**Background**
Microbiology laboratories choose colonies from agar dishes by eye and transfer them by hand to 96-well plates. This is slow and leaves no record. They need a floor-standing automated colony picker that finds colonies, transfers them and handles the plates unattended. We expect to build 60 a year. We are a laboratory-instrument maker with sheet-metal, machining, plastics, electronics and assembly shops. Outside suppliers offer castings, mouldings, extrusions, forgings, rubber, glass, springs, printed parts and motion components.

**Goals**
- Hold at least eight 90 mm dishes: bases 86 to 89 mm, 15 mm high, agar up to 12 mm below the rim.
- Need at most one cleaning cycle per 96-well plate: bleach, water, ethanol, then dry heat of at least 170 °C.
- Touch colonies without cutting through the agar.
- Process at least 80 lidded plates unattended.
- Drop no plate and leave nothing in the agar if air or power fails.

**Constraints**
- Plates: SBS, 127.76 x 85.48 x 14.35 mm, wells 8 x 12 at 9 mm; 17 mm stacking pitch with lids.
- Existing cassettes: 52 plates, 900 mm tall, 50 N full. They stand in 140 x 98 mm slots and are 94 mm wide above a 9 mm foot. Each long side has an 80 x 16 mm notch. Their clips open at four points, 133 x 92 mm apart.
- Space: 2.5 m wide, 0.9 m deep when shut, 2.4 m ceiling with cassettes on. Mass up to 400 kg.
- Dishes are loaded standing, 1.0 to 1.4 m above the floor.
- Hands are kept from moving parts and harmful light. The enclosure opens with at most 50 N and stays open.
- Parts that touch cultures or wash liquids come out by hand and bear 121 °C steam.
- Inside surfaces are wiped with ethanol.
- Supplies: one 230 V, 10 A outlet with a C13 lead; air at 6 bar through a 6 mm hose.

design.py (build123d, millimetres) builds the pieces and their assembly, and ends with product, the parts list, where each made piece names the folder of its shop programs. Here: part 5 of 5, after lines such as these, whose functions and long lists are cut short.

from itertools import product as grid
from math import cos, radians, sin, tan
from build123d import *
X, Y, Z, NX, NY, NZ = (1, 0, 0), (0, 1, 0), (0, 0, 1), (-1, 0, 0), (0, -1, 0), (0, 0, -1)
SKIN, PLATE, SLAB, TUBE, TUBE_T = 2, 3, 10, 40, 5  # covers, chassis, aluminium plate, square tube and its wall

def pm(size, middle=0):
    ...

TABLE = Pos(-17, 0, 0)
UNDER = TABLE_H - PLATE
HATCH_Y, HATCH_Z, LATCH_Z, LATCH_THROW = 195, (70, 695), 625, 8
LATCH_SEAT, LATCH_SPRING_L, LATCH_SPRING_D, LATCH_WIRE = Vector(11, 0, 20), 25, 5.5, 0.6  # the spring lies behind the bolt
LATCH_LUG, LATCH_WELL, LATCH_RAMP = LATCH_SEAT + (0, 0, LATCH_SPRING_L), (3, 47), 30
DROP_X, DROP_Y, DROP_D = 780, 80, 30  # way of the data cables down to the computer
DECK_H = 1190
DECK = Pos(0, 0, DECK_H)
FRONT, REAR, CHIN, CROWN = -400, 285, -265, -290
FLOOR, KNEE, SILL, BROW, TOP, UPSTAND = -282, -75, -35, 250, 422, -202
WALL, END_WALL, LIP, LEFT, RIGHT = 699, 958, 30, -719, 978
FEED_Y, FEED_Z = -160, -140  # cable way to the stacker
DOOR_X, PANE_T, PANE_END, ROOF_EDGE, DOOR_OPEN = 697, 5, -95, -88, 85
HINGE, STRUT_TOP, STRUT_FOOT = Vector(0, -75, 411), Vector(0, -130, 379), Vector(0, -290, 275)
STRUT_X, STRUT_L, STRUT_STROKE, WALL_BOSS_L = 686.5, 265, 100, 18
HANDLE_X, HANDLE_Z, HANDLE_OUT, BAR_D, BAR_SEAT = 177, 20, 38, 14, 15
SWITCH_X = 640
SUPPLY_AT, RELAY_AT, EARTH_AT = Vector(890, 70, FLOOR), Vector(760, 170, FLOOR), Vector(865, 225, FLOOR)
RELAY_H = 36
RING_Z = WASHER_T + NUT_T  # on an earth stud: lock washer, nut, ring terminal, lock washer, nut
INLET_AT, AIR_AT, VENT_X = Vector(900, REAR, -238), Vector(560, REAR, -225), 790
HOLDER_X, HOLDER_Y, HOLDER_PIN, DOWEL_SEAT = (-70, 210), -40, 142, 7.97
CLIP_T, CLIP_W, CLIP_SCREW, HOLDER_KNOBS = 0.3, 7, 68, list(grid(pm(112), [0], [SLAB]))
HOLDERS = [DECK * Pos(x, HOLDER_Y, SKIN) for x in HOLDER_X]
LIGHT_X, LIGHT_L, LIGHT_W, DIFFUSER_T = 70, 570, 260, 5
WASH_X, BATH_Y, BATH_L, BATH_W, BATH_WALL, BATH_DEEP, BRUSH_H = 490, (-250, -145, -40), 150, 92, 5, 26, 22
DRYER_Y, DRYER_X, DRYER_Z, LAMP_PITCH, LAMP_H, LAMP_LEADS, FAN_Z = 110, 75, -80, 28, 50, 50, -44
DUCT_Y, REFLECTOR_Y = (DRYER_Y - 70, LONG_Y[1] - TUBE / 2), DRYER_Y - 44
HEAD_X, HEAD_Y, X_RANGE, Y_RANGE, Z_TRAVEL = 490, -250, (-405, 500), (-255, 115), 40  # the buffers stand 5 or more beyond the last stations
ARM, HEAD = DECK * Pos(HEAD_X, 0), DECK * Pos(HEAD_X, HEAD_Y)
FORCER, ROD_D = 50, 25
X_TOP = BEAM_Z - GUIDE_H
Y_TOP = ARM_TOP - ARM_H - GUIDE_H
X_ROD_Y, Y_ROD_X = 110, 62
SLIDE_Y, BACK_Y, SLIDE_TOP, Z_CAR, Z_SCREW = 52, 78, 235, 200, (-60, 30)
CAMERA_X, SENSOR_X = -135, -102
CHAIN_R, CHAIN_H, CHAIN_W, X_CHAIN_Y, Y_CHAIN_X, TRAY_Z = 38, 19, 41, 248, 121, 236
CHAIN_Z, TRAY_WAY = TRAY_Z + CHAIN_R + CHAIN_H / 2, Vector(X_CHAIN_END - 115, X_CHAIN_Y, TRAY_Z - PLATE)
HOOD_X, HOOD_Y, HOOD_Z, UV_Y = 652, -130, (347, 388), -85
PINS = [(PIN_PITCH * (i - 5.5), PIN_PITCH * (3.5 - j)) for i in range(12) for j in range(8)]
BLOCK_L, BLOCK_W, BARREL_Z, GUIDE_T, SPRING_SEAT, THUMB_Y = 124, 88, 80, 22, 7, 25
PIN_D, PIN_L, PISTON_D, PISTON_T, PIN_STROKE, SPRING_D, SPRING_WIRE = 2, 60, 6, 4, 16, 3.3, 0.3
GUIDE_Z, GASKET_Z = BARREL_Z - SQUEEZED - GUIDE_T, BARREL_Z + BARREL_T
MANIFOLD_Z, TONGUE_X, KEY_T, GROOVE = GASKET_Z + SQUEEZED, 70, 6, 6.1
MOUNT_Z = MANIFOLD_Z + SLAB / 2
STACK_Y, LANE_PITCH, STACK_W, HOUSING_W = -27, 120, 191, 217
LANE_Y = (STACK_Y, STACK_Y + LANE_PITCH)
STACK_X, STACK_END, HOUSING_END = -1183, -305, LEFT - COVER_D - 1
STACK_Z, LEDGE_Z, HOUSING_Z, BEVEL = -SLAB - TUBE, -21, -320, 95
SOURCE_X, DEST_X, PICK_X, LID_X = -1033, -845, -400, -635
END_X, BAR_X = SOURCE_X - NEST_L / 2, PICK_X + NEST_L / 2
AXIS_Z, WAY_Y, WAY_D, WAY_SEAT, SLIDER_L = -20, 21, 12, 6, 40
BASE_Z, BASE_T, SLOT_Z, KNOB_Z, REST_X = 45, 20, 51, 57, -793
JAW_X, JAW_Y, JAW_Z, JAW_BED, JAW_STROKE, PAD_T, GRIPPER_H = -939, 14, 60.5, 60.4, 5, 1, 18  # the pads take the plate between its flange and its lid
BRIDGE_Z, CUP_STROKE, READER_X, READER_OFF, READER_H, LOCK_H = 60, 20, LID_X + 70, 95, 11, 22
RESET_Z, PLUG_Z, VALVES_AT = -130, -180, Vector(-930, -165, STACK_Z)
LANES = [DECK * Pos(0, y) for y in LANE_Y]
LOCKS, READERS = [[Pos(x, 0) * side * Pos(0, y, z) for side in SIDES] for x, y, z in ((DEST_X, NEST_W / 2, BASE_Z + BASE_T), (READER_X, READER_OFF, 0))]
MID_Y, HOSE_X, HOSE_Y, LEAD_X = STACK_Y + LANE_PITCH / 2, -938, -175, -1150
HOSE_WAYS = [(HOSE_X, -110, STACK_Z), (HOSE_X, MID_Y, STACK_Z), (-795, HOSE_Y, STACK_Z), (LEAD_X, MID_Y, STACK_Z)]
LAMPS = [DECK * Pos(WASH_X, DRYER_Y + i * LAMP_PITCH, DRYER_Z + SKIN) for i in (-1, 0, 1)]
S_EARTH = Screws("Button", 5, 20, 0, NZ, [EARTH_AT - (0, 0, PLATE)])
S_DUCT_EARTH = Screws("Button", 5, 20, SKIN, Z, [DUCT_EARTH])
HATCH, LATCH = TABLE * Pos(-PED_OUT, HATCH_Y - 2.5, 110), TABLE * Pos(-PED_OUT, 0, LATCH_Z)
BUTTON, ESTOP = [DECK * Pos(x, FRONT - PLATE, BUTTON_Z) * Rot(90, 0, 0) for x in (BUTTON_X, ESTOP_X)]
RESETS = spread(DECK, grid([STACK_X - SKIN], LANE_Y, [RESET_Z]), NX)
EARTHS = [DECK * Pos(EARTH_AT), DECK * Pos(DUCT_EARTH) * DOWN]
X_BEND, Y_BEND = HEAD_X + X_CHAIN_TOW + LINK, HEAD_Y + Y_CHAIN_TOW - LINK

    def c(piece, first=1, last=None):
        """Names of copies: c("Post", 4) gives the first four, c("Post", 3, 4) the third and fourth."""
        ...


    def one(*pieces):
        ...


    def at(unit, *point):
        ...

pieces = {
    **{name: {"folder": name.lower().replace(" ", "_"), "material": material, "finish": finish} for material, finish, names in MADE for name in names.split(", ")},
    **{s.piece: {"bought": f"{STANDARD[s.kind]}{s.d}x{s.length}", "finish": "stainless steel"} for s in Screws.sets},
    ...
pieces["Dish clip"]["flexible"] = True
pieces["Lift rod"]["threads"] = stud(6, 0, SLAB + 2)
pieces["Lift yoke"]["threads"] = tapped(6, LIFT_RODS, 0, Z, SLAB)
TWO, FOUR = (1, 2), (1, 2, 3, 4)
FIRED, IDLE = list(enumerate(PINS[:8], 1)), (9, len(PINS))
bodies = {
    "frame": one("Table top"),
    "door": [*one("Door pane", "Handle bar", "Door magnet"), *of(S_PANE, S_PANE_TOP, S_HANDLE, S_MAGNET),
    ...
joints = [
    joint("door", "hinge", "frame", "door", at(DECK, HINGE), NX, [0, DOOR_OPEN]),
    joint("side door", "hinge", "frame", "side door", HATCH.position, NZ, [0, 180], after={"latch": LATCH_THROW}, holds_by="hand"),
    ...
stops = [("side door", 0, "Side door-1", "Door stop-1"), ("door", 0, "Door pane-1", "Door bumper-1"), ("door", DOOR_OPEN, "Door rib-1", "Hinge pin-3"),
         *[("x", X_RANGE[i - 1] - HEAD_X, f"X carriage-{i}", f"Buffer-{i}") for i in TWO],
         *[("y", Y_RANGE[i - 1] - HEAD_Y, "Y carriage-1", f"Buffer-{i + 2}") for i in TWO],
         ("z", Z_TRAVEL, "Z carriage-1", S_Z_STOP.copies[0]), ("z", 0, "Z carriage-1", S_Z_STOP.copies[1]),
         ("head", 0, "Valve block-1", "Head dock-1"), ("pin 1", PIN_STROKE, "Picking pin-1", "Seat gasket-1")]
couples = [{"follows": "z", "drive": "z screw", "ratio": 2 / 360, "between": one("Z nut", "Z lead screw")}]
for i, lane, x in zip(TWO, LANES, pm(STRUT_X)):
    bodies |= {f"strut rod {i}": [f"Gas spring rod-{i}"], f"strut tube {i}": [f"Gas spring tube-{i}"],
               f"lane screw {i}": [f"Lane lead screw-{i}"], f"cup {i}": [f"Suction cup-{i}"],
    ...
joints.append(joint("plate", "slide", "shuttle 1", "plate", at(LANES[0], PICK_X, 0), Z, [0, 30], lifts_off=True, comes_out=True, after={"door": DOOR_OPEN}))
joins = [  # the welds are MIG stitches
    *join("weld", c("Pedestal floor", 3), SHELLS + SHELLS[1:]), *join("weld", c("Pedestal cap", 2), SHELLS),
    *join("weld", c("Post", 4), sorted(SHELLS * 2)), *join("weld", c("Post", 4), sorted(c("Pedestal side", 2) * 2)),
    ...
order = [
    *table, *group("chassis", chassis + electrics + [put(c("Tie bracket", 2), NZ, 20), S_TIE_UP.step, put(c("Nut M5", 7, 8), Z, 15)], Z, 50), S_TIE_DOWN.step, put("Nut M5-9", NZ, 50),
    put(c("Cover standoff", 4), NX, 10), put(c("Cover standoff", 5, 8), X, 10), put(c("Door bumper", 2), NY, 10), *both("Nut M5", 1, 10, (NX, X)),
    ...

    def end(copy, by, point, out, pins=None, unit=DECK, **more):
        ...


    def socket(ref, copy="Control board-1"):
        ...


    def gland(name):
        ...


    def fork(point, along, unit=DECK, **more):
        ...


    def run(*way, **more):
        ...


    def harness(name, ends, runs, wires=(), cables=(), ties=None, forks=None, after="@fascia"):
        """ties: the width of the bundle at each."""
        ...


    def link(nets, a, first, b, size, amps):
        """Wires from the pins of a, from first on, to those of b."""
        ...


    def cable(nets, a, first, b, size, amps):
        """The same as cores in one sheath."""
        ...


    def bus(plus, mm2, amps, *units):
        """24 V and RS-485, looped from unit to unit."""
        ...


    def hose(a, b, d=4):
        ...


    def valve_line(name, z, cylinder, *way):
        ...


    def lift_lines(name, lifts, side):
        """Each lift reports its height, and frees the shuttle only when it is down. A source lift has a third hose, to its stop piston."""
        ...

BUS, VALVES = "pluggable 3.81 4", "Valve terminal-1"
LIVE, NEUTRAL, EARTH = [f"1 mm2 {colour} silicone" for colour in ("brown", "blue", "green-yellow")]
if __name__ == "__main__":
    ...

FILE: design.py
    harnesses = [
        harness("Mains", {
            "inlet": end("Mains inlet-1", "spade 6.3", INLET_AT - (0, 28), NY, X, pitch=12), "earth": end(S_EARTH.copies[0], "ring M5", (0, 0, RING_Z), NX, Z, EARTHS[0]),
            "bond": end(S_DUCT_EARTH.copies[0], "ring M5", (0, 0, RING_Z), X, NZ, EARTHS[1]),
            "supply": end("Power supply-1", "ferrule", SUPPLY_AT + (0, 95, 30), Z, X, pitch=10), "relay": end("Dryer relay-1", "ferrule", RELAY_AT + (0, 12, RELAY_H), Z, X, pitch=10),
            "cutout": end("Thermal cut-out-1", "spade 4.8", (WASH_X, DRYER_Y + LAMP_PITCH / 2, DRYER_Z - 12), NZ, Y, pitch=9),
            **{f"lamp{i}": end(f"Halogen holder-{i}", "ferrule", (LAMP_LEADS, 0, 0), NZ, X, lamp, pitch=6) for i, lamp in enumerate(LAMPS, 1)}},
            [run("inlet", 100, "bay"), run("supply", 90, "bay"), run("earth", 120, (835, 228, -262), (862, 222, -225), "bay"), run("bay", 105, "relay"),
             run("bay", 245, (770, 215, -225), *gland("dryer"), "dryer 1", 175, "duct", cover="sleeve"),
             run("duct", 128, "bond"), *[run("duct", 105, name) for name in ("cutout", "lamp1", "lamp2", "lamp3")]],
            [["L", "inlet.1", "supply.1", LIVE, 5.2], ["N", "inlet.2", "supply.2", NEUTRAL, 5.2], ["PE", "inlet.3", "earth.1", EARTH], ["PE", "earth.1", "supply.3", EARTH], ["PE", "earth.1", "bond.1", EARTH],
             ["L", "supply.1", "relay.1", LIVE, 4], ["SWITCHED", "relay.2", "cutout.1", LIVE, 4], ["LAMPS", "cutout.2", "lamp1.1", LIVE, 4],
             ["N", "supply.2", "relay.3", NEUTRAL, 4], ["RETURN", "relay.4", "lamp1.2", NEUTRAL, 4],
             *[[net, f"lamp{i}.{pin}", f"lamp{i + 1}.{pin}", wire, 2.6] for i in TWO for net, pin, wire in (("LAMPS", 1, LIVE), ("RETURN", 2, NEUTRAL))]],
            ties={"dryer 1": 7}, forks={"bay": fork((835, 205, -205), X), "duct": fork((540, 120, -170), Z)}),
        harness("Supply", {"supply": end("Power supply-1", "ferrule", SUPPLY_AT + (-35, 95, 30), Z, X, pitch=10), "ctl": socket("J1")},
                [run("supply", 185, (832, 138, -222), "supply 1", 225, (830, -50, -250), (880, -72, -218), "ctl")], link("+24V GND", "supply", 1, "ctl", "AWG16", 9.5), ties={"supply 1": 6}),
        harness("Front", {
            "lamps": socket("J4"), "keys": socket("J5"), "guard": socket("J6"), "ctl": socket("J7"), "panel": socket("J1", "Indicator board-1"),
            "twin": end("Twin button-1", "ferrule", (0, 0, -45), Y, X, BUTTON, pitch=5), "mushroom": end("Emergency stop-1", "ferrule", (0, 0, -45), Y, X, ESTOP, pitch=5),
            "door": end("Door switch-1", "lead", (SWITCH_X, -367, 12), Y, X, pitch=2), "uv": end("UV batten-1", "ferrule", (432.5, UV_Y, HOOD_Z[1] - 10), X, Y, pitch=5)},
            [run("lamps", 115, "board"), run("keys", 120, "board"), run("guard", 105, "board"), run("ctl", 95, "board"), run("board", 190, "front 1", 112, "front 2", cover="ties"),
             run("front 1", 225, (735, -310, 0), *gland("door"), "door"), run("front 2", 160, (760, -300, 100), "twin"), run("front 2", 280, (760, -270, 115), (860, -295, 100), "mushroom"),
             run("front 2", 290, (760, -310, 140), (830, -372, 165), "panel"),
             run("front 2", 250, "front 3", 300, (735, -95, 305), *gland("uv"), (640, UV_Y, 330), "hood", 130, "uv", cover="sleeve")],
            cables=[cable("+5V L1 L2 L3 L4 L5 L6 L7", "lamps", 1, "panel", "8x0.14", 0.1), cable("AUX SAFE SAFE2 GND", "keys", 1, "mushroom", "4x0.25", 0.1),
                    cable("SHUT ARMED READY START", "keys", 5, "twin", "4x0.25", 0.1), cable("SAFE SHUT SHUT2 SAFE2", "guard", 1, "door", "4x0.25", 0.1),
                    cable("LAMP UV", "ctl", 1, "uv", "2x0.25", 0.9)],
            ties={"front 1, front 2": 12, "front 3, hood": 5}, forks={"board": fork((820, -205, -180), (-1, -0.5, 1))}),
        harness("Deck", {
            "ctl": socket("J8"), "relay": end("Dryer relay-1", "ferrule", RELAY_AT + (0, -12, RELAY_H), Z, X, pitch=25),
            "light": end("Light panel-1", "lead", (LIGHT_X + LIGHT_L / 2, 15, -SLAB - 6), X, Y, pitch=2), "fan": end("Dryer fan-1", "lead", (WASH_X + 30, DUCT_Y[0] - 8, FAN_Z), X, Z, pitch=2)},
            [run("ctl", 165, (738, -70, -235), "relay 1", 210, (730, 110, -245), (750, 145, -215), "relay"), run("under 1", 108, "fan"),
             run("ctl", 170, "deck 1", 240, (730, 10, -85), *gland("deck"), "under 1", 218, "under 2", 47, "light", cover="ties")],
            cables=[cable("AUX LIGHT", "ctl", 1, "light", "2x0.25", 0.5), cable("LAMP HEAT", "ctl", 3, "relay", "2x0.25", 0.1), cable("AUX FAN", "ctl", 5, "fan", "2x0.25", 0.1)],
            ties={"relay 1": 4, "deck 1": 8}, forks={f"under {i}": fork((x, 15, -SLAB - 4), X, by="tape", on="Deck-1") for i, x in zip(TWO, (615, 400))}),
        harness("Dump valve", {"ctl": socket("J10"), "valve": end("Air unit-1", "lead", AIR_AT + (0, -28), NY, X, pitch=2)},
                [run("ctl", 305, (716, -60, -240), "dump 1", 360, (735, 235, -255), *gland("air"), (600, 225, -215), "valve")],
                cables=[cable("LAMP GND", "ctl", 1, "valve", "2x0.25", 0.1)], ties={"dump 1": 4}),
        harness("Gantry", {
            "ctl": socket("J2"), "host": socket("J9"), "air": end("Air unit-1", "fitting", AIR_AT + (42, -21), X),
            "serial": end("Computer-1", "D-sub 9", (775, 5, 510), Y, Z, TABLE), "network": end("Computer-1", "RJ45", (750, 5, 580), Y, X, TABLE),
            "x": end("X motor-1", BUS, (35, X_ROD_Y + FORCER / 2, X_TOP + 25), Y, X, ARM), "y": end("Y motor-1", BUS, (Y_ROD_X + FORCER / 2, 70, Y_TOP + 20), X, Y, HEAD),
            "z": end("Z motor-1", BUS, (Z_SCREW[0] - 21, Z_SCREW[1], Y_TOP + 35), NX, Y, HEAD), "sensor": end("Height sensor-1", BUS, (SENSOR_X, BACK_Y - 12, 132), Z, Y, HEAD),
            "camera": end("Camera-1", "RJ45", (CAMERA_X, BACK_Y - 14.5, 147), Z, X, HEAD),
            "dock": end("Head dock-1", "solder", (44, BLOCK_W / 2, 175), NY, X, HEAD, pitch=2.5), "head": end("Head dock-1", "fitting", (30, BLOCK_W / 2, 177), NY, unit=HEAD)},
            [run("serial", 225, "drop"), run("network", 155, "drop"), run("drop", 455, *[at(TABLE, DROP_X, DROP_Y, z) for z in (UNDER - 10, DECK_H + FLOOR + 15)], "riser 1"),
             run("host", 345, (755, -20, -185), (720, 85, -150), "riser 1"), run("ctl", 360, (820, -10, -170), (735, 95, -135), "riser 1", cover="ties"),
             run("air", 360, *gland("air")[::-1], (750, 205, -175), "riser 1"),
             run("riser 1", 175, "riser 2", 315, (748, 236, 168), *gland("gantry"), "tray 1", 187, "tray 2", 187, "tray 3", 330,
                 *[at(DECK, TRAY_WAY + p) for p in ((30, 0, -45), (-8, 0, -20), (3, 0, 5), (35, 0, 20))], "chain", cover="ties"),
             run("chain", 632, (X_BEND + CHAIN_R, X_CHAIN_Y, CHAIN_Z), "arm 1", chain=True),
             run("elbow", 140, at(ARM, 80, 195, 345), "x"), run("arm 1", 30, "elbow", 196, "arm 2", cover="ties"), run("arm 2", 449, at(ARM, Y_CHAIN_X, Y_BEND - CHAIN_R, CHAIN_Z), "shelf", chain=True),
             run("shelf", 32, "corner", 95, at(HEAD, 118, 85, 268), "y"), run("corner", 125, at(HEAD, 70, 72, 246), "back 1", 71, "back 2"), run("back 2", 120, "camera"), run("back 2", 130, "sensor"),
             run("back 2", 235, at(HEAD, -112, 45, 240), at(HEAD, -120, -12, 245), at(HEAD, -120, -18, 285), "z", cover="ties"),
             run("corner", 122, at(HEAD, 70, 66, 248), "loop", 160, at(HEAD, 32, -35, 215), "split"), run("split", 36, "head"), run("split", 40, "dock")],
            bus("GANTRY", 1, 6.9, "ctl", "x") + bus("GANTRY", 0.75, 4.4, "x", "y") + bus("GANTRY", 0.75, 1.9, "y", "z", "sensor", "dock"),
            [hose("air", "head", 6), {"kind": "Cat6 slim flex cable", "d": 3.6, "from": "network", "to": "camera"},
             {"kind": "3x0.25 cable", "d": 4.3, "from": "host", "to": "serial", "cores": [["A", "1", "1", "white", 0.05], ["B", "2", "2", "brown", 0.05], ["GND", "3", "5", "green", 0.05]]}],
            ties={"riser 1, riser 2, tray 1, tray 2, tray 3": 10, "chain, arm 1, arm 2, shelf": 12, "loop": 8, "back 1, back 2": 10},
            forks={"drop": fork((DROP_X, DROP_Y, 700), Z, TABLE), "elbow": fork((91, 233, 325), (0.4, 1, 0), ARM), "corner": fork((112, 53, 244), (-1, 1.3, 0), HEAD), "split": fork((31, 8, 177), Y, HEAD)}),
        harness("Stacker", {
            "ctl": socket("J3"), "air": end("Air unit-1", "fitting", AIR_AT + (-42, -21), NX),
            "valves": end(VALVES, BUS, VALVES_AT + (70, 0, -55), NZ, Y), "feed": end(VALVES, "fitting", VALVES_AT + (40, 0, -55), NZ)},
            [run("ctl", 405, (780, -130, -195), *gland("stacker"), "floor 1", 345, "floor 2", 345, "floor 3", 345, "floor 4", 355,
                 (20 - WALL, FEED_Y, FEED_Z), (HOUSING_END, FEED_Y, FEED_Z), "tub", cover="ties"),
             run("air", 320, "air 1", 340, "floor 2"), run("tub", 80, "valves"), run("tub", 115, "feed")],
            cables=[cable("STACK GND A B", "ctl", 1, "valves", "4x0.5", 1.7), hose("air", "feed", 6)],
            ties={"floor 1, air 1": 6, "floor 2, floor 3, floor 4": 12}, forks={"tub": fork((-800, FEED_Y, -148), X)}),
        harness("Lanes", {
            "valves": end(VALVES, BUS, VALVES_AT + (-90, 0, -18), NX, Y), "inputs": end(VALVES, "JST XH 4", VALVES_AT + (-90, 0, -40), NX, Y),
            **{f"motor{i}": end(f"Lane motor-{i}", BUS, (LEAD_X, 21 * s, AXIS_Z), (0, s, 0), X, lane) for i, s, lane in zip(TWO, (1, -1), LANES)},
            **{f"reset{i}": end(f"Reset button-{i}", "lead", (0, 0, -24), X, Y, place, pitch=2) for i, place in zip(TWO, RESETS)}},
            [run("valves", 140, "lanes"), run("inputs", 155, "lanes"), run("lanes", 155, (-1140, 0, -85), "rise"), run("rise", 55, "motor1"), run("rise", 55, "motor2"),
             run("lanes", 175, (-1115, -45, -110), "reset1"), run("lanes", 260, (-1115, 50, -130), "reset2")],
            [*bus("STACK", 0.5, 1.3, "valves", "motor1", "motor2"), *link("STACK RESET1", "inputs", 1, "reset1", "AWG24", 0.1), *link("STACK RESET2", "inputs", 3, "reset2", "AWG24", 0.1)],
            ties={"lanes": 5}, forks={"rise": fork((LEAD_X, MID_Y, STACK_Z - 5), Z)}),
        harness("Lid bridge", {
            "valves": end(VALVES, BUS, VALVES_AT + (90, 10, -35), X, Y),
            **{f"reader{i}": end(f"Barcode reader-{i}", "JST XH 4", (18 * s, 14, 6), NX, Y, place) for i, s, place in zip(TWO, (1, -1), READERS)},
            **{f"valve{i}": end(VALVES, "fitting", VALVES_AT + (90, -9 * i, -35), X) for i in TWO},
            **{f"cup{i}": end(f"Lid lifter-{i}", "fitting", (LID_X, -11, BRIDGE_Z + 14), NY, unit=lane) for i, lane in zip(TWO, LANES)}},
            [*[run(name, 58, "rise") for name in ("valves", "valve1", "valve2")], run("rise", 105, (-775, HOSE_Y, -26), "bed", 120, (LID_X - 8, HOSE_Y, -28), "deck"),
             run("deck", 70, "reader1"), run("deck", 135, (LID_X, -155, 58), "bridge"), run("bridge", 55, "cup1"), run("bridge", 190, (LID_X - 22, STACK_Y, 70), "cup2"),
             run("bridge", 255, (LID_X + 22, STACK_Y, 66), "far bridge", 140, (LID_X, 200, 35), "reader2")],
            cables=[line for i in TWO for line in (cable("STACK GND A B", "valves", 1, f"reader{i}", "4x0.25", 0.1), hose(f"valve{i}", f"cup{i}"))],
            ties={"bed": 10, "bridge": 9, "far bridge": 5},
            forks={"rise": fork((-797, HOSE_Y, STACK_Z - 4), Z), "deck": fork((LID_X, HOSE_Y, 2), Z)}),
        lift_lines("Source lifts", (1, 3), -1), lift_lines("Destination lifts", (2, 4), 1),
        *[valve_line(f"Gripper {i}", z, end(f"Gripper cylinder-{i}", "fitting", (JAW_X + 8, -32, BASE_Z - 9), NY, unit=lane), *way, hole, (*hole[:2], 5))
          for i, lane, z, way, hole in zip(TWO, LANES, (-75, -86), ([185], [100, "hose 2", 215, (HOSE_X, 10, -72)]), HOSE_WAYS)],
    ]

    def act(name, moved, to, grip, place, by, curve):
        return {"act": name, "joint": moved, "from": 0, "to": to, "grip": grip, "at": place, "hold": "Deck-1", "by": by, "curve": curve, "source": "worked"}

    acts = [
        act("door", "door", DOOR_OPEN, "Handle bar-1", at(DECK, 0, FRONT - SKIN - HANDLE_OUT, HANDLE_Z), c("Gas spring tube", 2), [[0, 27], [20, 9], [45, -8], [DOOR_OPEN, -25]]),
        act("lift the dish holder", "holder", 3, "Holder knob-1", at(HOLDERS[0], Vector(HOLDER_KNOBS[0]) + (0, 0, 8)), [], [[0, 7.4], [3, 7.4]]),
        act("lift a dish", "dish", 30, "Agar dish-1", at(HOLDERS[0], 0, 0, SLAB + 4), [one("Dish clip", "Agar dish")], [[0, 1.6], [5, 1.6], [9, 0.35], [30, 0.35]]),
        act("lift a wash bath", "bath", 45, "Wash bath-1", at(DECK, WASH_X, BATH_Y[0] - BATH_W / 2, 6), [], [[0, 2.3], [45, 2.3]]),
        act("lift the plate", "plate", 30, "Microplate-1", at(LANES[0], PICK_X, 0, 6), [], [[0, 0.5], [30, 0.5]]),
        act("loosen the head's thumbscrew", "thumbscrew", 720, "Thumbscrew-1", at(HEAD, TONGUE_X + 28, THUMB_Y, MOUNT_Z), [one("Thumbscrew", "Manifold")], [[0, 400], [20, 10], [720, 10]]),
        act("slide the head out", "head", BLOCK_W + 14, "Valve block-1", at(HEAD, 0, -BLOCK_W / 2, 130), [one("Manifold", "Head rail")], [[0, 5], [BLOCK_W + 14, 4]]),
        act("turn a cassette's locking knob", "knob 1", 3 * 360, "Locking knob-1", at(LANES[0], END_X - 40, 0, KNOB_Z), ["grease"], [[0, 10], [3 * 360, 15]]),
        act("key press", "start", 3, "Start key-1", at(BUTTON, 0, 13, 11), ["the bought switch's spring"], [[0, 2], [3, 5]]),
        act("strike the emergency stop", "emergency", 5, "Emergency stop head-1", at(ESTOP, 0, 0, 38), ["the bought switch's latch"], [[0, 10], [3, 30], [5, 12]]),
        act("slide the cupboard's latch", "latch", LATCH_THROW, "Latch bolt-1", at(LATCH, 2, 0, LATCH_WELL[0]), one("Latch spring"), [[0, 5], [LATCH_THROW, 10]]),
        act("swing the cupboard open", "side door", 90, "Latch bolt-1", at(LATCH, 2, 0, LATCH_WELL[0]), ["grease"], [[0, 2], [90, 1]]),
    ]
    product = {
        "name": "Automated microbial colony picker", "yearly": 60,
        "pieces": pieces, "bodies": bodies, "joins": joins, "joints": joints, "couples": couples, "order": order, "harnesses": harnesses,
        "stops": [{"joint": name, "at": value, "between": [a, b]} for name, value, a, b in stops],
        "loops": [{"between": [f"strut tube {i}", "door"], "at": at(DECK, STRUT_TOP + (x, 0)), "axis": X} for i, x in zip(TWO, pm(STRUT_X))],
        "springs": [{"copy": f"Pin spring-{i}", "from": ["head", at(HEAD, x, y, GUIDE_Z + SPRING_SEAT)], "to": [f"pin {i}", at(HEAD, x, y, GASKET_Z - PISTON_T)]}
                    for i, (x, y) in FIRED] + [{"copy": "Latch spring-1", "from": ["side door", at(LATCH, LATCH_SEAT)], "to": ["latch", at(LATCH, LATCH_LUG)]}],
        "bends": [one("Dish clip", "Agar dish")],
        "carries": [{"on": ["Cassette base-1"], "newtons": 200}],  # four cassettes with their plates, not fitted; their clips hold a stack, and the release pins open those of a source
        "show": [{"light": True, "seconds": 0.2}, {"move": {"x": HOLDER_X[0] - PINS[0][0] - HEAD_X, "y": HOLDER_Y - PINS[0][1] - HEAD_Y}, "seconds": 0.8},
                 {"move": {"z screw": 180 * 14, "pin 1": PIN_STROKE}, "seconds": 0.4}, {"move": {"z screw": 0, "pin 1": 0}, "seconds": 0.4},
                 {"move": {"x": PICK_X - HEAD_X, "y": LANE_Y[0] - HEAD_Y}, "seconds": 1},
                 {"move": {"z screw": 180 * 22, **{f"pin {i}": PIN_STROKE for i, _ in FIRED}}, "seconds": 0.5},
                 {"move": {"z screw": 0, **{f"pin {i}": 0 for i, _ in FIRED}}, "seconds": 0.5},
                 {"move": {"x": 0, "y": 0, "lane screw 1": 45 * (PICK_X - DEST_X)}, "seconds": 1.2}],
        "spec": {"size": [2200, None, None], "grams": 320000, "volts": 230, "watts": 1500, "acts": acts,
                 "mates": [["Plate nest-1", "SBS nest"], ["Microplate-1", "SBS plate"], ["Pin guide-1", "pitch 9"], ["Agar dish-1", "dish 90"]],
                 "wetted": one("Picking pin", "Wash bath"), "meets": ["water", "ethanol", "bleach"], "range_c": [15, 121],  # baths and pin block in the autoclave; the pin tips alone reach 200 in the dryer
                 "work": [{"drive": "z screw", "by": "motor", "out": "z", "travel": Z_TRAVEL, "newtons": 50, "rated": 400},
                          {"drive": "lane screw 1", "by": "motor", "out": "shuttle 1", "travel": PICK_X - SOURCE_X, "newtons": 20, "rated": 400}]},
    }
